**Background**

Builders of gates, feeders and battery-powered machines need a slow, strong right-angle drive that runs from a 24 V battery. Their frames and shafts are already made for size 50 worm gearboxes. We want a DC worm gear motor with a keyed hollow output shaft that drops into those frames. Some customers will later change the motor, so motor and gearbox must part at a standard joint.

**Goals**

- Deliver at least 35 Nm at 50 rpm (within 10 %) from 24 V, drawing no more than 25 A, in both directions, in short runs with pauses.
- Withstand 45 Nm at the output together with a 3 kN radial load acting at a side mounting face.
- Hold its position with the power off. Lifted loads have their own brake.
- Let the user change worn brushes from outside, and take the motor off without losing oil.

**Constraints**

- 4,000 a year, at a middle price.
- Hollow shaft: bore 25 H7, keyway 8 mm wide to 28.3 mm, 92 mm long, its axis 60 mm above the feet.
- Feet for M8 bolts at 80 x 70 mm.
- Both side faces 43.5 mm from the middle, with a 70 mm spigot and four M8 threads on an 85 mm circle at 45 degrees.
- Motor joint to IEC 63 B14, with an 11 x 23 mm shaft. Its axis lies 50 mm above the output axis.
- The machine leaves 120 mm of width, behind covers that come off for service. The drive may be 370 mm long overall.
- Mass no more than 11 kg, since it may hang on the driven shaft.
- The gearbox is splashed and dusty: IP55. The motor sits under the machine's guard: IP40.
- The machine supplies the fuse and the switch.

## Design

**What 35 Nm at 50 rpm asks of the motor**

A 3,000 rpm motor with a 60:1 worm gives 50 rpm. I rate the motor at 350 W, which is 350 / 314 = 1.11 Nm, or 67 Nm at the output without losses. The target therefore needs 52 % efficiency.

The gears must carry 45 Nm. At the wheel's 37.5 mm reference radius that is 1,200 N, and the same force is the worm's thrust. The 3 kN load acts 43.5 mm from the middle and the bearings sit at 29.5 mm, so the near one takes 3,000 x 73 / 59 = 3.7 kN. With 0.7 kN of tooth force in line it is 4.4 kN.

**One start, sixty teeth**

Two starts and 120 teeth would give the same ratio. On the same wheel the lead stays at 3.93 mm, so nothing is gained in efficiency and the teeth are half the size. I take one start and module 1.25.

The worm's reference diameter is 22.5 mm, which gives a lead angle of 3.2 degrees. With friction at 0.04, efficiency is 0.0556 / 0.098 = 57 %, or 38 Nm. The output cannot drive the worm back while friction exceeds 0.052, and oiled bronze on steel at rest is well above that.

A plain cylindrical wheel would touch the worm at points. I throat the wheel so that its teeth bear along lines; contact pressure at 45 Nm is an estimated 270 MPa, still to be tested. The worm is nitrided 31CrMoV9 with polished flanks. Nitriding needs no quench, so the thread stays true without being ground.

**A bronze rim on an iron hub**

Only the teeth need bronze. A CuSn12 rim is cast round a cast-iron hub, whose 10 mm web has six notches. The bronze fills them and laps both faces of the web, so torque and side load pass through shape.

The keyway's corners lie 16.3 mm from the axis. A 35 mm bearing bore would leave 1.2 mm of iron there; 40 mm leaves 3.7 mm. That settles two 6008 bearings, whose static rating of about 11 kN covers the 4.4 kN.

**A housing with one open side**

A housing split along the worm's axis would be easy to load, but the 50 mm centre distance would then depend on a joint that also cuts the worm's bearing seats. I use one casting, open on one side under a cover with an 86 mm pilot. The second side face is part of the housing.

The wheel cannot pass sideways under a fitted worm, because its tips reach 40.5 mm and the worm comes down to 37.5 mm. So the wheel goes in first. The bare worm then slides in 2.8 mm high, 0.3 mm over the throat, and drops into mesh. The worm tunnel has a 15.5 mm radius for this.

The worm runs in a 6204 and a 6006. Thrust goes to a snap ring one way and through a shim to the input flange the other way.

**Taking the motor off with the oil inside**

The worm's bore for the motor shaft is blind, and the input seal sits in the flange. Six screws hold the flange from the motor side, under the motor's face, so it stays on when the motor leaves.

The gap behind the flange is only 7 mm, too short to feed in screws. The motor carries four M5 studs instead, and each nut slips in from the side and is turned with an open spanner.

**Four poles in 120 mm of width**

With two poles, each half of the yoke would carry twice the flux and need an 8 mm wall instead of 4. The yoke would be 116 mm across and 1.4 kg heavier, which uses up nearly all of the mass allowance. Four ferrite magnets in a 108 mm steel tube do the job.

The air gap is 0.6 mm. A raw tube's bore and outside are not concentric enough for that, so the magnets and both shields locate in one 100 mm bore, cut in one pass.

The armature has 21 slots, because a four-pole wave winding needs an odd number. Ten conductors a slot and 1 mWb a pole give 2 x 210 x 50 x 0.001 = 21 V at 3,000 rpm, which leaves 3 V for losses. At 20.5 A each 1.5 mm wire carries 10.25 A, or 5.8 A/mm2.

**Brushes that come out from outside**

Four 13 x 8 mm copper-graphite brushes run in brass sleeves, moulded into phenolic holders in the rear shield. Unscrewing a cap releases contact disc, spring and brush. A pin between yoke and rear shield sets the brushes to the magnets.

**Making 4,000 a year**

- Housing, cover, flange and shields are die-cast in aluminium A380, which asks for draft, even walls and cored leads. Iron would weigh 2.7 times as much. Seats and spigots are machined.
- The hub is sand-cast, turned and broached. The rim's teeth are cut last, on the hub's finished bore.
- Yoke, commutator bars and brush sleeves are cut from tube or drawn section. The core is stamped from 0.5 mm sheet, and the magnets are pressed, fired and ground.
- Holders, caps and insulators are pressed phenolic.
- Bearings, seals, O-rings, snap ring, shims, brushes, oil plug and standard screws are bought.

**Order of assembly**

1. Wheel with its bearings, shim, cover.
2. Worm, its bearings, snap ring, end cap, shim.
3. Output seals, flange, 0.15 litre of synthetic oil, plug.
4. Front shield, wound armature, yoke with magnets, wave washer, rear shield, two tie bolts.
5. Brushes and caps, then studs and key.
6. Motor onto its spigot, four nuts, a run both ways.

**Check against the brief**

- 35 Nm both ways: not shown. The calculated 38 Nm leaves 350 x 3 / 38 = 28 W for seals and churning; these losses must be worked out, then tested, and the motor enlarged if they exceed it.
- 50 rpm and 25 A: 50 rpm and 20.5 A by rating; to be tested, with heating in short runs.
- 25 A at a start or a stall: missed. The motor alone then draws several times its rated current.
- 45 Nm with 3 kN: the bearings meet it, at 4.4 of about 11 kN; the strength of teeth, hub and castings is to be worked out, and tooth life is to be tested.
- Holding with power off: met at rest by the lead angle, as friction near 0.1 exceeds 0.052; under vibration, to be tested. Running friction of 0.04 alone won't stop a load that pushes, so the run-down has to be worked out; the remedy is a motor brake.
- Brush change and motor removal: met, with the machine's covers off.
- Shaft, feet, side faces and motor joint: met, at 25 H7 x 92 mm with the keyway to 28.3 mm; 80 x 70 mm; 70 mm spigots at 43.5 mm with M8 on 85 mm; 11 x 23 mm.
- Width and length: met, at 109 mm of 120 over the brush holders and 331 mm of 370 over the tie-bolt heads.
- Mass: met. The rating is 8.2 kg, but the pieces as drawn add up to an estimated 9.5 kg, of 11 kg allowed.
- IP55 and IP40: to be tested.
- Middle price: not costed, which must be done before release. The wheel teeth are the risk. A worm-shaped hob suits this volume; until one is bought, the teeth are milled on five axes, which costs far more.

Weak spots still open:

- Brush force falls from 3.9 N to about 2 N after 10 mm of wear. Worn brushes have to be tested for sparking at 10 A, and need a longer spring if they fail.
- The wave washer's 1.5 mm gap depends on four lengths, each held to 0.1 mm. With the bearings' widths it can reach 2.1 mm of the washer's free 2.5 mm; the preload left there has to be worked out.

A stalled motor draws several times its rated current and can strip the wheel's teeth, which frees a gate to strike someone; the machine's fuse does not prevent it, since 45 Nm takes only about 20.5 x 45 / 38 = 24 A. Before release the drive needs an electronic current limiter in its supply, costed and tested against starting under 35 Nm and against a hard stop at full speed, where the armature's momentum loads the teeth whatever the current. Its setting has to be worked out. If friction at rest is 0.1, efficiency is 0.0556 / 0.163 = 34 %, and starting under 35 Nm takes 20.5 x 35 / (67 x 0.34) = 31 A. Once the worm turns, 31 A would give 38 x 31 / 20.5 = 57 Nm, more than the 45 Nm that the gears must carry, so the limit has to fall after the start. The buyer must say whether a start may draw more than 25 A. The model does not yet include this limiter.

design.py (build123d, millimetres) builds the pieces and their assembly, and ends with product, the parts list, where each made piece names the folder of its shop programs. Its other words: bodies: what moves as one, the first standing still; joins: how the copies of a body hold; joints: a tree, each at 0 in the pose drawn; couples: gears, screws, belts and cables; order: each copy with the way it comes from, and how far; show: about six seconds of the product at work; stands: false if it is held, hung or bolted down; mounted: what a wall, door or bench holds; in_place: wound, tied or threaded where it sits; yearly: how many are made in a year; spec: the ratings, loads, sizes and flows of such a product; harnesses: wires and cables with their ends, holds and runs, cut to length; fills: oil, gas, sand, potting or vacuum in a vessel, not drawn; tolerances: datums, sizes and fits that matter, by piece. Part 1 of 2:

FILE: design.py
"""DC worm gear motor: size 50 gearbox, 60:1, with a four-pole 24 V 350 W permanent-magnet motor."""

from functools import cache
from math import atan, cos, degrees, hypot, pi, radians, sin, sqrt, tan

from build123d import *


# Castings and holes
DRAFT, LONG_DRAFT, POCKET_DRAFT = 1.5, 1, 3
STOCK, SAND_STOCK = 0.5, 2  # on cast faces that are machined
POINT = 140  # drill point
TAP_DRILL = {5: 4.2, 8: 6.8, 12: 10.5}
M5_CLEAR, M5_LEAD, LEAD_IN = 5.5, 9.5, 0.6

# Housing: worm box 050, feet at 80 x 70
LENGTH, WIDTH, HEIGHT = 120, 85, 144
WHEEL_Z, CENTRES = 60, 50
WORM_Z = WHEEL_Z + CENTRES
PAD, PAD_RISE, PAD_WALL, PAD_CHAMFER = 31, 1.5, 6.5, 2
FOOT_Y, FOOT_EDGE, FOOT_HOLE, FOOT_SLOT = 35, 20, 8.5, 9
CORNER_Y, CORNER_EDGE, CORNER_DEPTH, CORNER_LAND = (27.5, 39.5), (5, 16), 4, 7.2
RAIL_GROOVE_Y, RAIL_GROOVE_W, RAIL_GROOVE_DEPTH = 32.5, 10, 1.2
WINDOW_Y, WINDOW_W, WINDOW_H = 30, 3, 8
CHANNEL_W, TRAY_FLOOR, TRAY_RELIEF_D, WEB = 48, 26, 111, 5  # the floor leaves an M8 washer and head room to turn
DRUM_D, COLLAR_D, BOSS_D = 92, 103, 9.5
WALL, CROSS_X, FRONT_WALL_X, SHELF_Z, DECK_Z = 3, 44, 57, 77, 136
FIN, FIN_PITCH, FIN_X, FIN_TOP = 2, 9, 55, 142
LOW_FIN = [(0, 4), (47, 5), (FIN_X, 13), (FIN_X, 42.5), (44, 48), (0, 48)]  # x, z
TOP_FINS = [(0, -42, 4), (0, 33, 42), (1, -42, 4), (1, 32, 42), (2, -42, -12), (2, 8, 42)]  # row, from x, to x
SIDE_FINS = [(118, -20, 34, 26), (110, 27, 45, 32), (110, -54, -28, 31), (100, 42, 54, 32), (100, -54, -40, 31)]  # z, from x, to x, tip y
WORM_TUBE = [(0, -54), (27, -54), (27, -34), (19, -25), (19, 32.5), (30.5, 37), (30.5, 54), (0, 54)]
NOSE_D, NOSE_CIRCLE, EAR_D, EAR_HOLE, EAR_DEPTH, EAR_BLEND_Z = 54.5, 60, 11, 5.8, 14, 14.7
PLUG_X, PLUG_Z, PLUG_BOSS_D, PLUG_M, PLUG_PITCH, PLUG_TAP, PLUG_LEAD = 22, 137.5, 18, 12, 1.5, 17.5, 11  # DIN 908 M12 x 1.5
PLATE_X, PLATE_Z, PLATE_W, PLATE_H, PLATE_T, PLATE_R = -47.5, 63.5, 35, 28, 0.5, 1

# Side faces: worm box 050, spigot 70, 4 x M8 on 85
FACE_Y, HUB_L, SPIGOT_D, SIDE_CIRCLE, SIDE_TAP, SIDE_DRILL = 43.5, 92, 70, 85, 9.5, 11.5
STAR_D, SCALLOP_D, SCALLOP_CIRCLE, STAR_WALL, STAR_POCKET_DEPTH = 101, 29, 110, 3, 8
COVER_Y, COVER_D, COVER_T, COVER_CIRCLE, COVER_TAP, COVER_DRILL = 30, 106, 6, 95, 9.3, 10.6
PILOT_D, PILOT_L, PILOT_PLAY = 86, 8, 0.04
PILOT_CORE_R, PILOT_CORE_W, PILOT_CORE_DEPTH, LOBE_CORE_D, LOBE_CORE_L, LOBE_CORE_ANGLE, FAR_CORE_DEPTH = 38, 3.4, 11, 2.6, 14, 10, 18
COVER_RING, COVER_GROOVE_AT = (82, 2), 2.5

# Bearings ISO 15 and seals DIN 3760: bore, outside, width
OUT_BEARING, IN_BEARING, END_BEARING = (40, 68, 15), (30, 55, 13), (20, 47, 14)  # 6008, 6006, 6204
FRONT_BEARING, REAR_BEARING = (15, 35, 11), (12, 32, 10)  # 6202, 6201
OUT_SEAL, IN_SEAL, END_CAP_T, OUT_SEAL_Y = (40, 62, 7), (30, 47, 7), 7, 38
OUT_BEARING_Y, IN_BEARING_X, END_BEARING_X = 22, 40.5, -50.5
END_FLOAT = 0.1  # of the wheel; it and the worm's are each set by the choice of a shim, 0.1 to 1 thick
TIGHT = 0.01  # k5 journals, over the bearing's bore
CLIP_D, CLIP_T, CLIP_GROOVE, SHIM_T = 49.5, 1.75, 1.85, 0.5  # DIN 472 for a 47 bore

# Worm and wheel
MODULE, TEETH, PRESSURE, SHIFT, BACKLASH = 1.25, 60, 20, 1, 0.15
WHEEL_R, LEAD = MODULE * TEETH / 2, round(pi * MODULE, 3)
WORM_R = CENTRES - WHEEL_R - SHIFT * MODULE
THROAT_R, WHEEL_TIP = CENTRES - WORM_R + MODULE, 40.5
WORM_TIP, WORM_ROOT = round(WORM_R + MODULE, 2), round(WORM_R - 1.25 * MODULE, 2)
ROOT_W = round(LEAD / 2 - 2.5 * MODULE * tan(radians(PRESSURE)) + BACKLASH, 2)
WORM_LIFT, WORM_ROOM_R = 2.8, 15.5  # the worm goes in raised over the wheel's throat, and is lowered into mesh
THREAD_L, NECK_R, NECK_L, WORM_END, WORM_BORE_L = 40, 9, 9, 76.5, 25
RIM_W, RIM_BORE, WEB_D, WEB_T, LUGS, NOTCH_D, HUB_CAST_D = 15, 55, 65, 10, 6, 10, 44
HUB_BORE, HUB_KEY_W, HUB_KEY_TOP, HUB_CHAMFER = 25, 8, 15.8, 0.8  # DIN 6885: 25 H7, keyway 8 to 28.3

# Motor joint: IEC 63 B14
MOTOR_X, B14_D, B14_SPIGOT, B14_SPIGOT_L, B14_CIRCLE = 80, 90, 60, 2.5, 75
SHAFT_D, SHAFT_L, KEY_W, KEY_L, KEY_Z, KEYSEAT_DEPTH = 11, 23, 4, 16, -12.5, 2.5
KEYWAY_W, KEYWAY_TOP = 4.04, 7.3  # DIN 6885, sliding fit
WORM_BORE, B14_RECESS = SHAFT_D + 0.025, B14_SPIGOT + 0.03  # F7 and H8 over the motor's j6 shaft and spigot
MOTOR_STUD_L, MOTOR_STUD_IN, NUT_SEAT, NUT_ROOM, NUT_SLIP = 28, 10, 1, 10, 7  # four M5 studs and nuts
FLANGE_L, FLANGE_BACK, FLANGE_CONE_D, FLANGE_NECK_D = MOTOR_X - LENGTH / 2, 7, 77, 62
FLANGE_CIRCLE, FLANGE_SEAT, FLANGE_TAP, FLANGE_DRILL, FLANGE_LEAD, PRY_W, PRY_DEPTH = 64, 10, 11.3, 12.6, 11.5, 9, 3
FLANGE_SPREAD, SPANNER_D, SPANNER_CIRCLE = 65, 23, 80  # three flange screws a side, spread to leave an open spanner room at the nuts
FLANGE_PILOT_L = LENGTH / 2 - IN_BEARING_X - IN_BEARING[2] - SHIM_T
FLANGE_RING, FLANGE_GROOVE_AT, IN_SEAL_Z = (52, 1.5), 1.5, -3

# Motor: lengths from the B14 face, angles from the top toward the cover side
YOKE_D, YOKE_BORE, YOKE_Z, YOKE_L = 108, 100, 19, 124
FRONT_D, FRONT_STEP = 102, 2
REGISTER_L, REGISTER_PLAY = 6, 0.06  # both shields centre in the bore that carries the magnets
INDEX_D, INDEX_L, INDEX_Z = 3, 6, 3.5  # a pin under the yoke sets the brushes to the magnets
REAR_Z, REAR_L, REAR_D, REAR_BORE, BAND, END_WALL = YOKE_Z + YOKE_L, 46, 105, 96, 2.5, 4
TIE_CIRCLE, TIE_L, TIE_RECESS_W, TIE_RECESS, TIE_WASHER_T = 88, 180, 20, 4, 1
TIE_BOSS_Z, TIE_TAP, TIE_DRILL, M5_TAP, M5_DRILL = 17, 12.3, 13.6, 11.3, 12.6
CORE_D, CORE_Z, CORE_L, CORE_BORE, AIR_GAP = 78, 54, 55, 18, 0.6
SLOTS, TOOTH_W, SLOT_R, SLOT_MOUTH, LINER, END_LINER, END_TURNS = 21, 4.2, (25, 36.5), 2.2, 0.15, 0.5, 19
TURNS, WIRE = 5, 1.5
MAGNET_L, MAGNET_ARC, GLUE = 65, 70, 0.05
COMM_D, COMM_Z, COMM_L, COMM_BORE, COMM_HUB_D, BAR_GAP = 48, 137, 34, 16, 44, 0.8
RISER_R, RISER_L, RISER_FLOOR, BAND_T = 27.5, 6, 24.3, 0.6  # two coil ends lie in the slot of each riser
WEDGE_W, WEDGE_T, WEDGE_R = 4.2, 0.5, 35.75
FRONT_BEARING_Z, REAR_BEARING_Z, WAVE_GAP, WAVE_FREE = 2, 174, 1.5, 2.5
PRESS = 0.05  # core and commutator sit on knurls
BRUSH_Z, BRUSH_ANGLES = 16, (45, 135, 225, 315)  # from the yoke's end
HOLDER_SEAT, HOLDER_D, HOLDER_T, HOLDER_HOLE, HOLDER_L, HOLDER_PAD_W = 54.5, 34, 6, 25, 16, 35
CAP_M, CAP_PITCH, CAP_T, CAP_FLOOR = 22, 1, 3.5, 1
BRUSH, BRUSH_PLAY, SLEEVE_WALL, SLEEVE_L, SLEEVE_TOP = (13, 8, 18), 0.15, 1, 30, 1.2
SLEEVE_KEY_D, SLEEVE_KEY_Z, HOLDER_GLUE = 3, -7, 0.1
SET_R, SET_BOSS_Z, SET_L, SET_HOLE, SET_DEPTH = 44, 33, 16, 5.1, 2  # an M5 set screw from the end wall pins each holder square and in
DISC_D, DISC_T, DISC_HOLE, SPRING_D, SPRING_WIRE, SPRING_FREE = 19, 0.5, 2, 6.5, 0.5, 35
SPRING_L = HOLDER_SEAT + SLEEVE_TOP - COMM_D / 2 - BRUSH[2]
STUD_Z, STUD_ANGLES, STUD_SEAT, STUD_HOLE, STUD_SPOT = 20, (-14, 14), 51.3, 9, 17
STUD_M, STUD_TOP, STUD_AF, NUT_H = 6, 75, 10, 5.2
BUSH_D, BUSH_T, WASHER_D, WASHER_T = 16, 5, 15, 1.6
COLLAR_R, COLLAR_T, STUD_TAIL, LUG_T = 45, 4, 9, 1
AMPS = 20.5  # at 24 V and 350 W on the shaft


def section(points):
    """Half the section of a round piece, from its (r, z) corners."""
    return Face(Wire.make_polygon([(r, 0, z) for r, z in points]))


def turned(points):
    return Solid.revolve(section(points), 360, Axis.Z)


def ring(bore, outside, z0, z1):
    return turned([(bore / 2, z0), (outside / 2, z0), (outside / 2, z1), (bore / 2, z1)])


def peg(d, tip, root, draft=DRAFT):
    """A round boss or core on Z: d across at its tip, wider toward its root."""
    return turned([(0, tip), (d / 2, tip), (d / 2 + abs(root - tip) * tan(radians(draft)), root), (0, root)])


def drilled(d, depth):
    return turned([(0, 0), (d / 2, 0), (d / 2, -depth), (0, -depth - d / 2 / tan(radians(POINT / 2)))])


def tapped(m, thread, depth):
    return drilled(TAP_DRILL[m], depth).fuse(ring(0, m, -thread, 0))


def cored(hole, depth):
    """The tapered lead that the die leaves for a drill of this size."""
    return peg(hole - 0.3 - 2 * depth * tan(radians(POCKET_DRAFT)), -depth, STOCK, POCKET_DRAFT)


def lead_in(d):
    return turned([(0, -LEAD_IN), (d / 2, -LEAD_IN), (d / 2 + LEAD_IN, 0), (0, 0)])


def polar(r, angle):
    return r * cos(radians(angle)), r * sin(radians(angle))


def bolt_circle(d, count, start):
    return [polar(d / 2, start + 360 * k / count) for k in range(count)]


def ring_groove(bore, o_ring, at):
    """The groove in a pilot below z = 0 that squeezes its O-ring by a fifth."""
    top, floor, root = bore / 2 - PILOT_PLAY / 2, -at - 1.4 * o_ring[1], bore / 2 - 0.8 * o_ring[1]
    return [(top, -at), (root, -at), (root, floor), (top, floor)]


def on_worm(x):
    """Z along the worm and motor, X up."""
    return Plane((x, 0, WORM_Z), (0, 0, 1), (1, 0, 0)).location


def on_wheel(out):
    """Z along the hollow shaft toward the cover, X toward the end cap."""
    return Plane((0, -out, WHEEL_Z), (-1, 0, 0), (0, -1, 0)).location


def radial(angle, r):
    """At a brush or a stud of the rear shield: Z outward, X along the motor."""
    return Plane((*polar(r, angle), STUD_Z if angle in STUD_ANGLES else BRUSH_Z), (0, 0, 1), (*polar(1, angle), 0)).location


FLIP = Rot(180, 0, 0)
COVER_HOLES, SIDE_HOLES = bolt_circle(COVER_CIRCLE, 8, 22.5), bolt_circle(SIDE_CIRCLE, 4, 45)
NOSE_HOLES, FLANGE_HOLES = bolt_circle(NOSE_CIRCLE, 4, 45), [polar(FLANGE_CIRCLE / 2, side + k * FLANGE_SPREAD) for side in (90, 270) for k in (-1, 0, 1)]
B14_HOLES, TIE_HOLES = bolt_circle(B14_CIRCLE, 4, 45), bolt_circle(TIE_CIRCLE, 2, 90)
SET_HOLES = [polar(SET_R, angle) for angle in BRUSH_ANGLES]

# The four mounting faces, Z inward: half their length, and the foot at each end
FRONT = Plane((-LENGTH / 2, 0, HEIGHT / 2), (0, 1, 0), (1, 0, 0))
REAR = Plane((LENGTH / 2, 0, HEIGHT / 2), (0, 1, 0), (-1, 0, 0))
TOP = Plane((0, 0, HEIGHT), (0, 1, 0), (0, 0, -1))
BOTTOM = Plane((0, 0, 0), (0, 1, 0), (0, 0, 1))
FACES = [(FRONT, HEIGHT / 2, {1: "hole", -1: "slot"}), (REAR, HEIGHT / 2, {1: "hole", -1: None}),
         (TOP, LENGTH / 2, {1: "hole", -1: "hole"}), (BOTTOM, LENGTH / 2, {1: "slot", -1: "slot"})]
FEET = [(face, side, end, half, kind) for face, half, ends in FACES for end, kind in ends.items() for side in (1, -1)]


def foot(side, way, half, kind, d):
    """A bolt hole, or a slot that is open to the side."""
    with BuildSketch() as outline, Locations((side * FOOT_Y, way * (half - FOOT_EDGE))):
        SlotCenterPoint((side * FOOT_SLOT, 0), (0, 0), d) if kind == "slot" else Circle(d / 2)
    return outline.sketch


def star(top, root):
    """The scalloped boss of a side face and its spigot, as cast."""
    with BuildPart() as boss:
        add(peg(STAR_D - 0.4, top + STOCK, root, LONG_DRAFT))
        with PolarLocations(SCALLOP_CIRCLE / 2, 8, 22.5):
            add(peg(SCALLOP_D - 2 * (top - root) * tan(radians(DRAFT)), root, top + 1), mode=Mode.SUBTRACT)
        add(peg(SPIGOT_D + 2 * STOCK, top + HUB_L / 2 - FACE_Y + STOCK, top))
    return boss.part


def star_cores(pocket, lead):
    """Below z = 0 on the cast side face: the pockets of four lobes, the leads in the other four."""
    with BuildPart() as cores:
        with BuildSketch(Plane((0, 0, 0), z_dir=(0, 0, -1))) as pockets:
            Circle(STAR_D / 2 - STAR_WALL)
            Circle(SPIGOT_D / 2 + STAR_WALL, mode=Mode.SUBTRACT)
            with PolarLocations(SCALLOP_CIRCLE / 2, 8, 22.5):
                Circle(SCALLOP_D / 2 + STAR_WALL, mode=Mode.SUBTRACT)
            with Locations(*SIDE_HOLES):
                Circle(SCALLOP_D / 2, mode=Mode.SUBTRACT)
            fillet(pockets.vertices(), 1.2)
        extrude(amount=pocket, taper=POCKET_DRAFT)
        add([Pos(at) * cored(TAP_DRILL[8], lead) for at in SIDE_HOLES])
    return cores.part


def lobe_cores():
    # Up from z = 0 inside a side face: a pin on each side of its four threads
    return [Pos(polar(PILOT_CORE_R, 45 * k + side * LOBE_CORE_ANGLE)) * peg(LOBE_CORE_D, LOBE_CORE_L, -STOCK) for k in (1, 3, 5, 7) for side in (1, -1)]


def side_recess(closed):
    """The open tray in the housing's +Y side, with the deep pocket round the worm tube."""
    mouth, axle, seat = Plane.XZ.offset(-WIDTH / 2), on_wheel(0) * FLIP, COVER_Y + STOCK
    tray_x, pocket_x, shelf = LENGTH / 2 - PAD_WALL, FIN - CROSS_X, SHELF_Z + WALL
    with BuildPart() as recess:
        with BuildSketch(mouth), Locations((0, HEIGHT / 2)):
            RectangleRounded(2 * tray_x, HEIGHT - 2 * PAD_WALL, 1.5)
        extrude(amount=WIDTH / 2 - TRAY_FLOOR, taper=DRAFT)
        add(axle * peg(TRAY_RELIEF_D - 1, TRAY_FLOOR, HUB_L / 2 + 1))
        if not closed:
            add(axle * peg(COLLAR_D, seat, TRAY_FLOOR - 1), mode=Mode.SUBTRACT)
        with BuildSketch(mouth) as pocket:
            Polygon((pocket_x, shelf + 5), (pocket_x + 5, shelf), (tray_x, shelf), (tray_x, DECK_Z - 2), (pocket_x, DECK_Z - 2), align=None)
            fillet(pocket.vertices(), 2)
        extrude(amount=(WIDTH - WEB) / 2, taper=DRAFT)
        add(on_worm(0) * turned(WORM_TUBE), mode=Mode.SUBTRACT)
        add(Pos(PLUG_X, 0, 0) * ring(0, PLUG_BOSS_D, WORM_Z, DECK_Z), mode=Mode.SUBTRACT)
        for z, x0, x1, tip in SIDE_FINS:
            with BuildSketch(Plane.XZ.offset(-tip)), Locations(((x0 + x1) / 2, z)):
                SlotOverall(x1 - x0, FIN)
            extrude(amount=tip - WEB, taper=-DRAFT, mode=Mode.SUBTRACT)
        with BuildSketch(Plane.YZ.offset(CROSS_X)), Locations((0, WORM_Z)):  # bosses of the middle and the lower flange screw
            with PolarLocations(FLANGE_CIRCLE / 2, 2, 0, -2 * FLANGE_SPREAD):
                Circle(EAR_D / 2)
            with Locations((FLANGE_CIRCLE / 2, 0)):
                Trapezoid(EAR_D + 1, EAR_D, 90 - POCKET_DRAFT, rotation=-90, align=(Align.CENTER, Align.MAX))
        extrude(amount=EAR_D, mode=Mode.SUBTRACT)
        add(axle * peg(DRUM_D, TRAY_FLOOR if closed else seat, 0), mode=Mode.SUBTRACT)
        if closed:
            add(axle * star(FACE_Y, 0), mode=Mode.SUBTRACT)
        else:
            add([axle * Pos(at) * peg(BOSS_D, seat, 0) for at in COVER_HOLES], mode=Mode.SUBTRACT)
    return recess.part


def low_fin():
    """A fin under the wheel drum, thickest in the middle."""
    half = FIN / 2 + FIN_X * tan(radians(LONG_DRAFT))
    with BuildPart() as fin:
        with BuildSketch(Plane.XZ):
            Polygon(*LOW_FIN, align=None)
        extrude(amount=FIN_PITCH, both=True)
        with BuildSketch():
            Polygon((0, -half), (FIN_X, -FIN / 2), (FIN_X, FIN / 2), (0, half), align=None)
        extrude(amount=WHEEL_Z, mode=Mode.INTERSECT)
        mirror(about=Plane.YZ)
    return fin.part


@cache
def housing_outside():
    """The die casting before it is cored out."""
    end, rail_top = LENGTH / 2 + STOCK, HEIGHT - PAD_RISE
    with BuildPart() as body:
        with BuildSketch(Plane.XZ) as pads, Locations((0, HEIGHT / 2)):
            Rectangle(2 * end, HEIGHT + 2 * STOCK)
            chamfer(pads.vertices(), PAD_CHAMFER + STOCK)
            Rectangle(LENGTH - 2 * PAD, 2 * HEIGHT, mode=Mode.SUBTRACT)
            Rectangle(2 * LENGTH, HEIGHT - 2 * PAD, mode=Mode.SUBTRACT)
        extrude(amount=WIDTH / 2, both=True)
        with Locations((0, 0, HEIGHT / 2)):
            Box(LENGTH + 2, CHANNEL_W - 2, HEIGHT + 2, mode=Mode.SUBTRACT)
            Box(LENGTH - 2 * PAD_RISE, WIDTH - 2 * PAD_RISE, HEIGHT - 2 * PAD_RISE)
        add(on_wheel(0) * ring(0, COVER_D, -HUB_L / 2 - STOCK, 0))

        # Channels between the two frames: face, from z, to z, floor x
        for face, z0, z1, floor in [(FRONT, -5, WHEEL_Z, 0), (FRONT, 50, 89, CROSS_X), (FRONT, 85, 150, FRONT_WALL_X),
                                    (REAR, -5, WHEEL_Z, 0), (REAR, 50, SHELF_Z, CROSS_X), (REAR, 70, 150, FRONT_WALL_X)]:
            with BuildSketch(face.offset(-STOCK)), Locations((0, ((z0 + z1) - HEIGHT) / 2 * face.y_dir.Z)):
                Rectangle(CHANNEL_W, z1 - z0)
            extrude(amount=end - floor, taper=LONG_DRAFT, mode=Mode.SUBTRACT)
        for x0, x1, floor in [(WALL - FRONT_WALL_X, -CROSS_X, DECK_Z - 6), (WALL - CROSS_X, CROSS_X - WALL, DECK_Z), (CROSS_X, end + 5, DECK_Z + 3)]:
            with BuildSketch(TOP.offset(-STOCK)), Locations((0, (x0 + x1) / 2)):
                RectangleRounded(CHANNEL_W, x1 - x0, 1.5)
            extrude(amount=HEIGHT + STOCK - floor, taper=DRAFT, mode=Mode.SUBTRACT)

        # Grooves in the rails, pockets in the corner pads
        with BuildPart(mode=Mode.SUBTRACT):
            for face, half, _ in FACES:
                with BuildSketch(face.offset(PAD_RISE)), GridLocations(2 * RAIL_GROOVE_Y, 1, 2, 1):
                    RectangleRounded(RAIL_GROOVE_W, 2 * (half - PAD - 2), 1)
            extrude(amount=RAIL_GROOVE_DEPTH, taper=POCKET_DRAFT)
            for face, side, way, half, kind in FEET:
                with BuildSketch(face.offset(-STOCK)) as pocket:
                    with Locations((side * sum(CORNER_Y) / 2, way * (half - sum(CORNER_EDGE) / 2))):
                        Rectangle(CORNER_Y[1] - CORNER_Y[0], CORNER_EDGE[1] - CORNER_EDGE[0])
                    add(foot(side, way, half, kind, 2 * CORNER_LAND), mode=Mode.SUBTRACT)
                    fillet(pocket.vertices(), 0.6)
            extrude(amount=CORNER_DEPTH + STOCK, taper=POCKET_DRAFT)

        # Room to slip each motor nut under the tip of its stud
        with BuildSketch(REAR.offset(-STOCK)), Locations(*[(y * (1 + NUT_SLIP / 2 / abs(y)), HEIGHT / 2 - WORM_Z - z) for z, y in B14_HOLES]):
            RectangleRounded(NUT_ROOM + NUT_SLIP, NUT_ROOM, 2)
        extrude(amount=end - FRONT_WALL_X, taper=POCKET_DRAFT, mode=Mode.SUBTRACT)

        # Wheel drum with the collar for the cover screws, its fins, the nameplate's pad
        add(on_wheel(0) * ring(0, DRUM_D, -TRAY_FLOOR, TRAY_FLOOR))
        add(on_wheel(2 * FIN_PITCH) * turned([(0, -3), (COLLAR_D / 2, 0.3), (COLLAR_D / 2, 8), (0, 8)]))
        with Locations(*[(0, row * FIN_PITCH, 0) for row in range(-2, 3)]):
            add(low_fin())
        with BuildSketch(Plane((PLATE_X + 8, 0, PLATE_Z), (0, 1, 0), (-1, 0, 0))):
            Rectangle(CHANNEL_W + 4, PLATE_H + 3)
        extrude(amount=8, taper=POCKET_DRAFT)

        # Both ends of the worm tube with their ears, the top fins, the filler boss
        with Locations(on_worm(0)):
            add(peg(NOSE_D, -end, 1 - CROSS_X, LONG_DRAFT))
            add([Pos(at) * peg(EAR_D, -end, 1 - CROSS_X, LONG_DRAFT) for at in NOSE_HOLES])
            for z, face in [(EAR_BLEND_Z, end), (-EAR_BLEND_Z, LENGTH / 2 - PAD_RISE)]:  # the ears run into the pads and rails
                add([Pos(z, side * CHANNEL_W / 2) * peg(WEB, -face, 1 - CROSS_X, LONG_DRAFT) for side in (1, -1)])
            add([peg(FLANGE_NECK_D, end, CROSS_X - 1, LONG_DRAFT), turned([(0, 0), *WORM_TUBE[4:]])])
            add([Pos(at) * peg(EAR_D - 1, end, CROSS_X - 1, LONG_DRAFT) for at in FLANGE_HOLES])
        with BuildSketch(Plane.XY.offset(DECK_Z)):
            for row, x0, x1 in TOP_FINS:
                with Locations(*{((x0 + x1) / 2, side * row * FIN_PITCH) for side in (1, -1)}):
                    SlotOverall(x1 - x0, FIN + 0.6)
        extrude(amount=FIN_TOP - DECK_Z, taper=POCKET_DRAFT)
        add(Pos(PLUG_X, 0, 0) * peg(PLUG_BOSS_D - 1, PLUG_Z + STOCK, DECK_Z - 1))

        add(side_recess(True), mode=Mode.SUBTRACT)
        add(side_recess(False).mirror(Plane.XZ), mode=Mode.SUBTRACT)
    return body.part


# The housing's cored rooms, each drafted toward its mouth
OUT_SHOULDER = OUT_BEARING_Y + OUT_BEARING[2]
END_SEAT, IN_SEAT = END_BEARING_X + END_BEARING[2] + 0.5, IN_BEARING_X - 0.5
WHEEL_ROOM = [(0, 31), (42.6, 31), (41.7, -OUT_BEARING_Y), (33.6, -OUT_BEARING_Y), (33.3, STOCK - OUT_SHOULDER), (0, STOCK - OUT_SHOULDER)]
SEAL_ROOM = [(0, STOCK - OUT_SHOULDER), (30.3, STOCK - OUT_SHOULDER), (30.6, -47), (0, -47)]
END_ROOM = [(0, -61), (23.1, -61), (22.6, END_SEAT), (21.8, END_SEAT), (21.7, -34.5), (16, -27), (WORM_ROOM_R, 0), (0, 0)]
INPUT_ROOM = [(0, 0), (WORM_ROOM_R, 0), (16.2, 33.8), (25.5, 37.6), (25.7, IN_SEAT), (26.7, IN_SEAT), (27.1, 61), (0, 61)]
CLIP_X = END_BEARING_X - CLIP_GROOVE


def housing_cores():
    """The rooms, pockets and leads, by the way that their steel draws."""
    end, wheel = LENGTH / 2 + STOCK, on_wheel(0) * turned(WHEEL_ROOM)
    return {"-Y": [wheel.fuse(*[on_wheel(-OUT_BEARING_Y) * FLIP * pin for pin in lobe_cores()]), *[on_wheel(COVER_Y + STOCK) * Pos(at) * cored(TAP_DRILL[5], M5_LEAD) for at in COVER_HOLES]],
            "+Y": [on_wheel(0) * turned(SEAL_ROOM), *(on_wheel(-FACE_Y - STOCK) * FLIP * star_cores(FAR_CORE_DEPTH, FAR_CORE_DEPTH)).solids()],
            "-X": [on_worm(0) * turned(END_ROOM), *[on_worm(-end) * Pos(at) * FLIP * cored(EAR_HOLE, EAR_DEPTH) for at in NOSE_HOLES]],
            "+X": [on_worm(0) * turned(INPUT_ROOM), *[on_worm(end) * Pos(at) * cored(TAP_DRILL[5], FLANGE_LEAD) for at in FLANGE_HOLES]],
            "+Z": [Pos(PLUG_X, 0, PLUG_Z + STOCK) * cored(TAP_DRILL[PLUG_M], PLUG_LEAD)], "-Z": []}


def make_housing():
    with BuildPart() as housing:
        add(housing_outside())
        add(sum(housing_cores().values(), []), mode=Mode.SUBTRACT)
        with Locations((0, 0, HEIGHT / 2)):  # milled pads and faces
            Box(LENGTH, HUB_L, HEIGHT, mode=Mode.INTERSECT)
        with Locations(on_wheel(0)):
            add([ring(0, COVER_D + 2, COVER_Y, WIDTH), ring(0, PILOT_D, COVER_Y - PILOT_L - 1, WIDTH), ring(0, OUT_BEARING[1], -OUT_SHOULDER, 0),
                 ring(0, OUT_SEAL[1], -WIDTH, 0), ring(SPIGOT_D, COVER_D, -WIDTH, -FACE_Y)], mode=Mode.SUBTRACT)
            add([Pos(*at, COVER_Y) * tapped(5, COVER_TAP, COVER_DRILL) for at in COVER_HOLES], mode=Mode.SUBTRACT)
            add([Pos(*at, -FACE_Y) * FLIP * tapped(8, SIDE_TAP, SIDE_DRILL) for at in SIDE_HOLES], mode=Mode.SUBTRACT)
        with Locations(on_worm(0)):
            add([ring(0, END_BEARING[1], -LENGTH, END_SEAT), ring(0, CLIP_D, CLIP_X, END_BEARING_X), ring(0, IN_BEARING[1], IN_SEAT, LENGTH)], mode=Mode.SUBTRACT)
            add([Pos(*at, LENGTH / 2) * tapped(5, FLANGE_TAP, FLANGE_DRILL) for at in FLANGE_HOLES], mode=Mode.SUBTRACT)
        add([on_wheel(COVER_Y) * lead_in(PILOT_D), on_wheel(-OUT_BEARING_Y) * lead_in(OUT_BEARING[1]), on_wheel(-HUB_L / 2) * FLIP * lead_in(OUT_SEAL[1]),
             on_worm(LENGTH / 2) * lead_in(IN_BEARING[1]), on_worm(-LENGTH / 2) * FLIP * lead_in(END_BEARING[1])], mode=Mode.SUBTRACT)
        with Locations((PLUG_X, 0, PLUG_Z)):
            add([ring(0, PLUG_BOSS_D, 0, 1), tapped(PLUG_M, PLUG_TAP, PLUG_TAP + 3)], mode=Mode.SUBTRACT)
        with BuildPart(mode=Mode.SUBTRACT):
            for face, side, way, half, kind in FEET:
                if kind:
                    with BuildSketch(face):
                        add(foot(side, way, half, kind, FOOT_SLOT if kind == "slot" else FOOT_HOLE))
            with BuildSketch(FRONT), Locations((WINDOW_Y, WHEEL_Z - HEIGHT / 2)):  # the small window in the far rail
                SlotOverall(WINDOW_H, WINDOW_W, rotation=90)
            extrude(amount=PAD_WALL + 1)
    return housing.part


# Output cover, z = 0 on the housing
COVER_FACE, COVER_TOP, COVER_SEAT = FACE_Y - COVER_Y, HUB_L / 2 - COVER_Y, OUT_SHOULDER + SHIM_T + END_FLOAT - COVER_Y
COVER_FRONT = [(OUT_SEAL[1] / 2, COVER_TOP), (SPIGOT_D / 2 - 0.5, COVER_TOP), (SPIGOT_D / 2, COVER_TOP - 0.5), (SPIGOT_D / 2, COVER_FACE), (COVER_D / 2 + 1, COVER_FACE)]
COVER_BACK = [(OUT_BEARING[1] / 2, -PILOT_L), (PILOT_D / 2 - 0.5, -PILOT_L), ((PILOT_D - PILOT_PLAY) / 2, 1 - PILOT_L), ((PILOT_D - PILOT_PLAY) / 2, 0), (COVER_D / 2 + 4, 0)]
COVER_BORE = [(OUT_BEARING[1] / 2 + 0.5, -PILOT_L), (OUT_BEARING[1] / 2, 0.5 - PILOT_L), (OUT_BEARING[1] / 2, COVER_SEAT), (OUT_SEAL[1] / 2, COVER_SEAT), (OUT_SEAL[1] / 2, COVER_TOP - 1), (OUT_SEAL[1] / 2 + 0.5, COVER_TOP)]
COVER_GROOVE = ring_groove(PILOT_D, COVER_RING, COVER_GROOVE_AT)


@cache
def cover_casting():
    with BuildPart() as cover:
        add(peg(COVER_D - 0.3, COVER_T, -STOCK))
        fillet(cover.edges().sort_by(Axis.Z)[-1], 1.5)
        add(star(COVER_FACE, COVER_T - 1))
        add(Pos(0, 0, COVER_FACE + STOCK) * star_cores(STAR_POCKET_DEPTH, SIDE_DRILL), mode=Mode.SUBTRACT)
        add(peg(PILOT_D + 2 * STOCK, -PILOT_L - STOCK, 0))
        add(peg(OUT_BEARING[1] - 1.6, COVER_SEAT - STOCK, -PILOT_L - 1), mode=Mode.SUBTRACT)
        add(peg(OUT_SEAL[1] - 1.4, COVER_SEAT - STOCK, COVER_TOP + 1), mode=Mode.SUBTRACT)
        with BuildSketch(Plane.XY.offset(-PILOT_L - STOCK)), PolarLocations(0, 4):  # the pilot is cored out between four ribs
            SlotArc(Edge.make_circle(PILOT_CORE_R, start_angle=-38, end_angle=38), PILOT_CORE_W)
        extrude(amount=PILOT_CORE_DEPTH, taper=DRAFT, mode=Mode.SUBTRACT)
        with Locations((0, 0, -PILOT_L - STOCK)):
            add(lobe_cores(), mode=Mode.SUBTRACT)
    return cover.part


def make_cover():
    with BuildPart() as cover:
        add(cover_casting())
        revolve(section(COVER_FRONT[1:] + COVER_BACK[:0:-1] + COVER_BORE), Axis.Z, mode=Mode.INTERSECT)
        revolve(section(COVER_GROOVE), Axis.Z, mode=Mode.SUBTRACT)
        with Locations(*[(*at, COVER_FACE) for at in SIDE_HOLES]):
            add([tapped(8, SIDE_TAP, SIDE_DRILL), lead_in(8)], mode=Mode.SUBTRACT)
        with Locations(*COVER_HOLES):
            Hole(M5_CLEAR / 2)
    return cover.part


# Input flange, z = 0 on the housing
FLANGE_PILOT_R, LIP_R = (IN_BEARING[1] - PILOT_PLAY) / 2, IN_SEAL[1] / 2 - 1
FLANGE_BACK_SIDE = [(LIP_R - 1, -FLANGE_PILOT_L), (FLANGE_PILOT_R - 0.5, -FLANGE_PILOT_L), (FLANGE_PILOT_R, 1 - FLANGE_PILOT_L), (FLANGE_PILOT_R, 0), (B14_D / 2 + 2, 0)]
FLANGE_RECESS = [(B14_RECESS / 2 + 0.5, FLANGE_L), (B14_RECESS / 2, FLANGE_L - 0.5), (B14_RECESS / 2, FLANGE_L - B14_SPIGOT_L - 0.5), (B14_SPIGOT / 2 - 2, FLANGE_L - B14_SPIGOT_L - 0.5)]
FLANGE_SEAL_SEAT = [(IN_SEAL[1] / 2 + 1, IN_SEAL_Z + IN_SEAL[2] + 3), (IN_SEAL[1] / 2, IN_SEAL_Z + IN_SEAL[2] + 1), (IN_SEAL[1] / 2, IN_SEAL_Z), (LIP_R - 1, IN_SEAL_Z)]
FLANGE_GROOVE = ring_groove(IN_BEARING[1], FLANGE_RING, FLANGE_GROOVE_AT)
FLANGE_POCKETS = [(0, 13), (180, 13), (67, 11), (113, 11), (247, 11), (293, 11)]  # middle and half angle
FLANGE_CORE_D, FLANGE_CORES = 4.5, [polar(40, side + way * 34) for side in (0, 180) for way in (1, -1)]


def pry_notches():
    with BuildPart() as notches:
        with BuildSketch(Plane((0, 0, FLANGE_L + STOCK), z_dir=(0, 0, -1))), GridLocations(1, B14_D, 1, 2):
            RectangleRounded(PRY_W, PRY_W, 1)
        extrude(amount=PRY_DEPTH + STOCK, taper=POCKET_DRAFT)
    return notches.part


def flange_leads():
    return [Pos(*at, FLANGE_SEAT) * cored(M5_CLEAR, FLANGE_SEAT - 1) for at in FLANGE_HOLES]


@cache
def flange_casting():
    face = FLANGE_L + STOCK
    with BuildPart() as flange:
        add(peg(B14_D - 0.6, FLANGE_BACK, face))
        fillet(flange.edges().sort_by(Axis.Z)[0], 1)
        revolve(section([(0, -STOCK), (FLANGE_NECK_D / 2, -STOCK), (FLANGE_NECK_D / 2 + 0.2, 2), (FLANGE_CONE_D / 2, FLANGE_BACK), (0, FLANGE_BACK)]), Axis.Z)
        with PolarLocations(SPANNER_CIRCLE / 2, 4, 45):  # room for an open spanner to swing, and the seats of the motor nuts
            add(peg(SPANNER_D, FLANGE_BACK, -1), mode=Mode.SUBTRACT)
        add([Pos(at) * peg(NUT_ROOM, FLANGE_BACK + NUT_SEAT, FLANGE_BACK - 1, POCKET_DRAFT) for at in B14_HOLES], mode=Mode.SUBTRACT)
        add([Pos(at) * peg(BOSS_D - 0.5, -STOCK, FLANGE_BACK + 1) for at in FLANGE_HOLES])
        add(peg(IN_BEARING[1] + 2 * STOCK, -FLANGE_PILOT_L - STOCK, 0))
        revolve(section([(0, -7), (LIP_R - 0.2, -7), (LIP_R, IN_SEAL_Z + STOCK), (22.9, IN_SEAL_Z + STOCK), (23.1, 5.8), (29.2, 10.8), (29.6, face), (0, face)]), Axis.Z, mode=Mode.SUBTRACT)
        add([Pos(at) * peg(BOSS_D, FLANGE_SEAT, face) for at in FLANGE_HOLES], mode=Mode.SUBTRACT)
        add(flange_leads(), mode=Mode.SUBTRACT)
        with BuildSketch(Plane((0, 0, face), z_dir=(0, 0, -1))):
            for middle, half in FLANGE_POCKETS:
                SlotArc(Edge.make_circle(B14_CIRCLE / 2, start_angle=middle - half + 5, end_angle=middle + half - 5), 7.5)
            with Locations(*FLANGE_CORES):
                Circle(FLANGE_CORE_D / 2)
        extrude(amount=face - FLANGE_BACK - END_WALL, taper=POCKET_DRAFT, mode=Mode.SUBTRACT)
        add([pry_notches(), *[Pos(*at, face) * cored(M5_CLEAR, face - FLANGE_BACK - NUT_SEAT - 1.5) for at in B14_HOLES]], mode=Mode.SUBTRACT)
    return flange.part


def make_flange():
    with BuildPart() as flange:
        add(flange_casting())
        revolve(section(FLANGE_BACK_SIDE + [(B14_D / 2 + 2, FLANGE_L)] + FLANGE_RECESS + FLANGE_SEAL_SEAT), Axis.Z, mode=Mode.INTERSECT)
        revolve(section(FLANGE_GROOVE), Axis.Z, mode=Mode.SUBTRACT)
        with Locations(*FLANGE_HOLES, *B14_HOLES):
            Hole(M5_CLEAR / 2)
    return flange.part


# Worm shaft, z = 0 over the wheel's axis
END_SHOULDER = END_BEARING_X + END_BEARING[2]
END_R, IN_R, OUT_R, FRONT_R, REAR_R = [(b[0] + TIGHT) / 2 for b in (END_BEARING, IN_BEARING, OUT_BEARING, FRONT_BEARING, REAR_BEARING)]
WORM_FAR = [(END_R - 0.5, END_BEARING_X), (END_R, END_BEARING_X + 1), (END_R, END_SHOULDER), (WORM_TIP, END_SHOULDER),
            (WORM_TIP, IN_BEARING_X - 7), (17, IN_BEARING_X - 3), (17, IN_BEARING_X)]
WORM_NEAR = [(IN_R - 1.25, WORM_END), (IN_R, WORM_END - 3.5), (IN_R, IN_BEARING_X)]
NECKS = [(-THREAD_L / 2 - NECK_L, -THREAD_L / 2), (THREAD_L / 2, THREAD_L / 2 + NECK_L)]
KEYWAY_END, RELIEF_D, RELIEF_W = MOTOR_X - SHAFT_L - 0.5, 15.2, 3  # the keyway runs out into a groove


def make_worm():
    flank = (WORM_TIP + 0.1 - WORM_ROOT) * tan(radians(PRESSURE))
    gap = section([(WORM_ROOT, -ROOT_W / 2), (WORM_TIP + 0.1, -ROOT_W / 2 - flank), (WORM_TIP + 0.1, ROOT_W / 2 + flank), (WORM_ROOT, ROOT_W / 2)])
    turn = Solid.sweep(gap, Wire([Edge.make_helix(LEAD, LEAD, WORM_R)]), is_frenet=True)
    with BuildPart() as worm:
        revolve(section([(0, END_BEARING_X)] + WORM_FAR + WORM_NEAR[::-1] + [(0, WORM_END)]), Axis.Z)
        add([ring(2 * NECK_R, 2 * WORM_TIP + 2, *neck) for neck in NECKS], mode=Mode.SUBTRACT)
        for k in range(-6, 6):
            add(Pos(0, 0, (k + 0.5) * LEAD) * turn, mode=Mode.SUBTRACT)
        add([Pos(0, 0, WORM_END) * drilled(WORM_BORE, WORM_BORE_L), ring(0, RELIEF_D, KEYWAY_END - RELIEF_W, KEYWAY_END)], mode=Mode.SUBTRACT)
        with Locations((0, 0, KEYWAY_END)):
            Box(KEYWAY_TOP, KEYWAY_W, SHAFT_L, align=(Align.MIN, Align.CENTER, Align.MIN), mode=Mode.SUBTRACT)
    return worm.part


HUB_END = [(HUB_BORE / 2, HUB_L / 2), (OUT_R - 0.9, HUB_L / 2), (OUT_R, HUB_L / 2 - 1.5), (OUT_R, OUT_BEARING_Y), (HUB_CAST_D / 2 + 2, OUT_BEARING_Y)]


@cache
def hub_casting():
    # Parted through its web, whose notches lock the rim
    with BuildPart() as hub:
        add([peg(WEB_D, WEB_T / 2, 0, POCKET_DRAFT), peg(HUB_CAST_D, HUB_L / 2 + SAND_STOCK, 0)])
        fillet(hub.edges().filter_by(GeomType.CIRCLE).filter_by_position(Axis.Z, 1, WEB_T).sort_by(SortBy.RADIUS)[0], 3)
        add([Pos(at) * peg(NOTCH_D, 0, WEB_T, POCKET_DRAFT) for at in bolt_circle(WEB_D + 2, LUGS, 30)], mode=Mode.SUBTRACT)
        mirror(about=Plane.XY)
    return hub.part


def make_hub():
    half = [(HUB_BORE / 2, HUB_L / 2 - HUB_CHAMFER), (HUB_BORE / 2 + HUB_CHAMFER, HUB_L / 2), *HUB_END[1:], (WEB_D, OUT_BEARING_Y)]
    with BuildPart() as hub:
        add(hub_casting())
        revolve(section(half + [(r, -z) for r, z in half[::-1]]), Axis.Z, mode=Mode.INTERSECT)
        Box(HUB_KEY_TOP, HUB_KEY_W, HUB_L, align=(Align.MIN, Align.CENTER, Align.CENTER), mode=Mode.SUBTRACT)
    return hub.part


def rim_room():
    """What the bronze leaves free: the hub, and a drafted recess on each side."""
    with BuildPart() as room:
        add([hub_casting(), peg(RIM_BORE, WEB_T / 2, RIM_W, 10), peg(RIM_BORE, -WEB_T / 2, -RIM_W, 10)])
    return room.part


def gap_section(z):
    """The gap on +X that the worm's thread sweeps in the plane z as it rolls through the wheel."""
    rise, slope = LEAD / 2 / pi, tan(radians(PRESSURE))
    root = CENTRES - sqrt((WORM_R + 1.25 * MODULE) ** 2 - z ** 2)

    def contact(x, side):
        depth, r = CENTRES - x, hypot(CENTRES - x, z)
        along = rise * atan(z / depth) + side * (LEAD / 4 + (WORM_R - r) * slope)
        y = (WHEEL_R - x) / (rise * z / r ** 2 + side * slope * depth / r)  # the flank's normal meets the pitch point
        return *polar(hypot(x, y), degrees(atan(y / x) + (along - y) / WHEEL_R)), z

    left, right = ([contact(root + (WHEEL_TIP - root) * k / 3, side) for k in range(4)] for side in (1, -1))
    floor = (*polar(root, degrees(rise * atan(z / (CENTRES - root)) / WHEEL_R)), z)
    return Wire([Edge.make_spline(left), Edge.make_line(left[-1], right[-1]), Edge.make_spline(right[::-1]), Edge.make_spline([right[0], floor, left[0]])])


def make_rim():
    """Throated: its teeth wrap the worm and bear on it along lines."""
    gap = Solid.make_loft([gap_section((RIM_W / 2 + 0.2) * k / 4) for k in range(-4, 5)])
    with BuildPart() as rim:
        Cylinder(WHEEL_TIP, RIM_W)
        Torus(CENTRES, CENTRES - THROAT_R, mode=Mode.SUBTRACT)
        with PolarLocations(0, TEETH, 180 / TEETH):
            add(gap, mode=Mode.SUBTRACT)
        add(rim_room(), mode=Mode.SUBTRACT)
    return rim.part


def make_nameplate():
    with BuildPart() as plate:
        with BuildSketch():
            RectangleRounded(PLATE_W, PLATE_H, PLATE_R)
        extrude(amount=PLATE_T)
    return plate.part


# Front shield, z = 0 on the B14 face
REGISTER_R = (YOKE_BORE - REGISTER_PLAY) / 2
SHIELD_FACE = [(8, -B14_SPIGOT_L), (B14_SPIGOT / 2 - 0.5, -B14_SPIGOT_L), (B14_SPIGOT / 2, 0.5 - B14_SPIGOT_L), (B14_SPIGOT / 2, 0), (B14_D / 2 + 1, 0)]
REGISTER = [(REGISTER_R - 0.8, REGISTER_L + 0.3), (REGISTER_R, REGISTER_L - 0.5), (REGISTER_R, 0), (YOKE_D / 2 + 5, 0)]  # from the yoke's end inward
FRONT_BOSS_Z = FRONT_BEARING_Z + FRONT_BEARING[2]
FRONT_SEAT = [(FRONT_BEARING[1] / 2 + 0.8, FRONT_BOSS_Z + 0.3), (FRONT_BEARING[1] / 2, FRONT_BOSS_Z - 0.5), (FRONT_BEARING[1] / 2, FRONT_BEARING_Z), (13, FRONT_BEARING_Z)]


@cache
def front_shield_casting():
    rim, floor, nose, inside = YOKE_Z + REGISTER_L, FRONT_STEP + END_WALL, -B14_SPIGOT_L - STOCK, FRONT_D / 2 - END_WALL
    with BuildPart() as shield:
        revolve(section([(8.2, nose), (B14_SPIGOT / 2 + 0.4, nose), (B14_SPIGOT / 2 + STOCK, -STOCK), (B14_D / 2 - 0.1, -STOCK), (B14_D / 2, FRONT_STEP - 1),
                         (FRONT_D / 2 - 0.5, FRONT_STEP), (FRONT_D / 2, FRONT_STEP + 0.5), (FRONT_D / 2 + 0.4, YOKE_Z - BAND), (YOKE_D / 2 - 0.1, YOKE_Z - BAND),
                         (YOKE_D / 2, YOKE_Z + STOCK), (REGISTER_R + 0.6, YOKE_Z + STOCK), (REGISTER_R + 0.4, rim),
                         (inside + 0.3, rim), (inside - 0.2, floor + 1), (inside - 1.2, floor), (inside - 5, floor), (inside - 8, END_WALL),  # inside
                         (23, END_WALL), (22, END_WALL + 1), (21.5, FRONT_BOSS_Z), (17.1, FRONT_BOSS_Z),
                         (16.8, FRONT_BEARING_Z + STOCK), (14, FRONT_BEARING_Z + STOCK), (13.9, FRONT_BEARING_Z - 1), (8.4, FRONT_BEARING_Z - 1)]), Axis.Z)
        add([Pos(at) * peg(EAR_D - 1, M5_DRILL + WALL, END_WALL - 1) for at in B14_HOLES])
        add([Pos(at) * peg(BOSS_D, TIE_BOSS_Z, END_WALL) for at in TIE_HOLES])
        with BuildSketch(Plane.XY.offset(END_WALL - 1)), PolarLocations(34, 4):  # ribs
            Rectangle(28, WALL + 0.5)
        extrude(amount=8, taper=POCKET_DRAFT)
        add([Pos(*at, -STOCK) * FLIP * cored(TAP_DRILL[5], M5_LEAD) for at in B14_HOLES], mode=Mode.SUBTRACT)
        add([Pos(*at, TIE_BOSS_Z) * cored(TAP_DRILL[5], M5_LEAD) for at in TIE_HOLES], mode=Mode.SUBTRACT)
    return shield.part


def make_front_shield():
    with BuildPart() as shield:
        add(front_shield_casting())
        revolve(section(SHIELD_FACE + [(B14_D / 2 + 1, -5), (8, -5)]), Axis.Z, mode=Mode.SUBTRACT)
        revolve(section([(r, YOKE_Z + z) for r, z in REGISTER + [(REGISTER[-1][0], REGISTER[0][1])]]), Axis.Z, mode=Mode.SUBTRACT)
        revolve(section(FRONT_SEAT + [(13, FRONT_SEAT[0][1])]), Axis.Z, mode=Mode.SUBTRACT)
        add([Pos(at) * FLIP * tapped(5, M5_TAP, M5_DRILL) for at in B14_HOLES], mode=Mode.SUBTRACT)
        add([Pos(*at, TIE_BOSS_Z) * tapped(5, TIE_TAP, TIE_DRILL) for at in TIE_HOLES], mode=Mode.SUBTRACT)
    return shield.part


# Rear shield, z = 0 on the yoke's end
REAR_BOSS_Z = REAR_BEARING_Z - REAR_Z
REAR_FLOOR = REAR_BOSS_Z + REAR_BEARING[2] + WAVE_GAP
REAR_SEAT = [(REAR_BEARING[1] / 2 + 0.8, REAR_BOSS_Z - 0.3), (REAR_BEARING[1] / 2, REAR_BOSS_Z + 0.5), (REAR_BEARING[1] / 2, REAR_FLOOR), (10.5, REAR_FLOOR)]
REAR_INSIDE = [(REAR_BORE / 2, -REGISTER_L - 1), (REAR_BORE / 2, STUD_Z + BUSH_D / 2 + 1), (REAR_BORE / 2 - 2, STUD_Z + BUSH_D / 2 + 3)]


def set_leads():
    return [Pos(*at, REAR_L) * cored(TAP_DRILL[5], FLANGE_LEAD) for at in SET_HOLES]

@cache
def rear_shield_casting():
    floor = REAR_L - END_WALL
    with BuildPart() as shield:
        add(peg(REAR_D - 1.5, REAR_L, 0, LONG_DRAFT))
        fillet(shield.edges().sort_by(Axis.Z)[-1], 1.5)
        for angle in BRUSH_ANGLES:
            with BuildSketch(radial(angle, HOLDER_SEAT + STOCK) * Rot(0, LONG_DRAFT, 0)) as pad:
                reach = HOLDER_PAD_W / 2
                Polygon((-BRUSH_Z - 1, -reach), (reach, 1 - reach), (reach, reach - 1), (-BRUSH_Z - 1, reach), align=None)
                fillet(pad.vertices().group_by(Axis.X)[-1], 10)
            extrude(amount=-8)
        split(bisect_by=Plane.XY.offset(-STOCK))
        revolve(section([(0, -REGISTER_L), (REGISTER_R + 0.4, -REGISTER_L), (REGISTER_R + 0.6, -STOCK), (YOKE_D / 2, -STOCK), (YOKE_D / 2 - 0.1, BAND - 1), (REAR_D / 2 - 1, BAND + 1), (0, BAND + 1)]), Axis.Z)
        revolve(section([(0, -7), (REAR_BORE / 2 - 0.2, -7), (REAR_BORE / 2 - 1, floor - 2), (REAR_BORE / 2 - 3, floor), (20.5, floor), (20, REAR_BOSS_Z), (15.6, REAR_BOSS_Z),  # inside
                         (15.3, REAR_FLOOR - STOCK), (11.5, REAR_FLOOR - STOCK), (11.4, REAR_FLOOR + 1), (0, REAR_FLOOR + 1)]), Axis.Z, mode=Mode.SUBTRACT)
        with BuildSketch(Plane((0, 0, floor + 1), z_dir=(0, 0, -1))):  # floors under the tie bolts
            Circle(REAR_BORE / 2 + 1)
            Rectangle(TIE_RECESS_W + 2 * WALL, 2 * REAR_D, mode=Mode.INTERSECT)
            Rectangle(REAR_D, TIE_CIRCLE - 18, mode=Mode.SUBTRACT)
        extrude(amount=TIE_RECESS + 0.5, taper=POCKET_DRAFT)
        with BuildSketch(Plane((0, 0, REAR_L), z_dir=(0, 0, -1))), GridLocations(1, TIE_CIRCLE + 8, 1, 2):
            RectangleRounded(TIE_RECESS_W, TIE_RECESS_W, 4)
        extrude(amount=TIE_RECESS, taper=POCKET_DRAFT, mode=Mode.SUBTRACT)
        with BuildSketch(Plane((-REGISTER_R, 0, INDEX_D / 2 + 0.5 - INDEX_Z), (1, 0, 0), (0, 0, -1))):  # notch for the yoke's pin
            Rectangle(INDEX_L, INDEX_D + 0.1)
        extrude(amount=REGISTER_L, taper=-DRAFT, mode=Mode.SUBTRACT)
        add([Pos(at) * peg(BOSS_D, SET_BOSS_Z, floor + 1) for at in SET_HOLES])
        add(set_leads(), mode=Mode.SUBTRACT)
    return shield.part


def make_rear_shield():
    with BuildPart() as shield:
        add(rear_shield_casting())
        revolve(section([(r, -z) for r, z in REGISTER + [(REGISTER[-1][0], REGISTER[0][1])]]), Axis.Z, mode=Mode.SUBTRACT)
        revolve(section(REAR_SEAT + [(10.5, REAR_SEAT[0][1])]), Axis.Z, mode=Mode.SUBTRACT)
        revolve(section(REAR_INSIDE + [(REAR_INSIDE[-1][0], REAR_INSIDE[0][1])]), Axis.Z, mode=Mode.SUBTRACT)
        with Locations(*[radial(angle, HOLDER_SEAT) for angle in BRUSH_ANGLES]):
            Box(2 * HOLDER_PAD_W, HOLDER_PAD_W + 4, 2, align=(Align.CENTER, Align.CENTER, Align.MIN), mode=Mode.SUBTRACT)
            add(ring(0, HOLDER_HOLE, -12, 0), mode=Mode.SUBTRACT)
        with Locations(*[radial(angle, STUD_SEAT) for angle in STUD_ANGLES]):
            add([ring(0, STUD_SPOT, 0, 5), ring(0, STUD_HOLE, -8, 0)], mode=Mode.SUBTRACT)
        with Locations(*[(*at, REAR_L) for at in TIE_HOLES]):
            Hole(M5_CLEAR / 2, 2 * TIE_RECESS + 2)
        add([Pos(at) * ring(0, 5, SET_BOSS_Z - 1, REAR_L) for at in SET_HOLES], mode=Mode.SUBTRACT)
    return shield.part


YOKE_EDGE = 0.4
YOKE_END = [(YOKE_BORE / 2 + YOKE_EDGE, 0), (YOKE_BORE / 2, YOKE_EDGE)]
INDEX = Plane((-YOKE_D / 2, 0, YOKE_L - INDEX_Z), z_dir=(1, 0, 0)).location


def make_yoke():
    half = YOKE_END[::-1] + [(YOKE_D / 2 - YOKE_EDGE, 0), (YOKE_D / 2, YOKE_EDGE)]
    with BuildPart() as yoke:
        revolve(section(half + [(r, YOKE_L - z) for r, z in half[::-1]]), Axis.Z)
        add(INDEX * ring(0, INDEX_D, -1, INDEX_L), mode=Mode.SUBTRACT)
    return yoke.part


TIE_SHANK, TIE_THREAD_L, TIE_HEAD_D, TIE_HEAD_H, TIE_KEY, TIE_SOCKET = 4.5, 22, 8.5, 5, 4, 2.5  # the head of ISO 4762 M5
TIE_HEAD = [(TIE_SHANK / 2, -0.3), (TIE_SHANK / 2 + 0.3, 0), (TIE_HEAD_D / 2 - 0.2, 0), (TIE_HEAD_D / 2, 0.2), (TIE_HEAD_D / 2, TIE_HEAD_H - 0.4), (TIE_HEAD_D / 2 - 0.4, TIE_HEAD_H), (0, TIE_HEAD_H)]


def make_tie_bolt():
    """Its shank keeps the size of the wire on which the M5 thread is rolled."""
    with BuildPart() as bolt:
        revolve(section([(0, -TIE_L), (2.5, -TIE_L), (2.5, TIE_THREAD_L - TIE_L), (TIE_SHANK / 2, TIE_THREAD_L - TIE_L), *TIE_HEAD]), Axis.Z)
        with BuildSketch(Plane.XY.offset(TIE_HEAD_H)):
            RegularPolygon(TIE_KEY / 2, 6, major_radius=False)
        extrude(amount=-TIE_SOCKET, mode=Mode.SUBTRACT)
    return bolt.part


def make_magnet(stock=0):
    # One of four ferrite arcs, north and south in turn
    with BuildPart() as magnet:
        with BuildSketch() as arc:
            Circle(YOKE_BORE / 2 - GLUE + stock)
            Circle(CORE_D / 2 + AIR_GAP - stock, mode=Mode.SUBTRACT)
            Polygon((0, 0), polar(YOKE_D, -MAGNET_ARC / 2), polar(YOKE_D, MAGNET_ARC / 2), align=None, mode=Mode.INTERSECT)
            chamfer(arc.vertices(), 1 + stock)
        extrude(amount=MAGNET_L / 2, both=True)
    return magnet.part


# Motor shaft, z = 0 at the B14 face
SHAFT_BODY, SHAFT_END = 20, REAR_BEARING_Z + REAR_BEARING[2]
DRIVE_R = SHAFT_D / 2
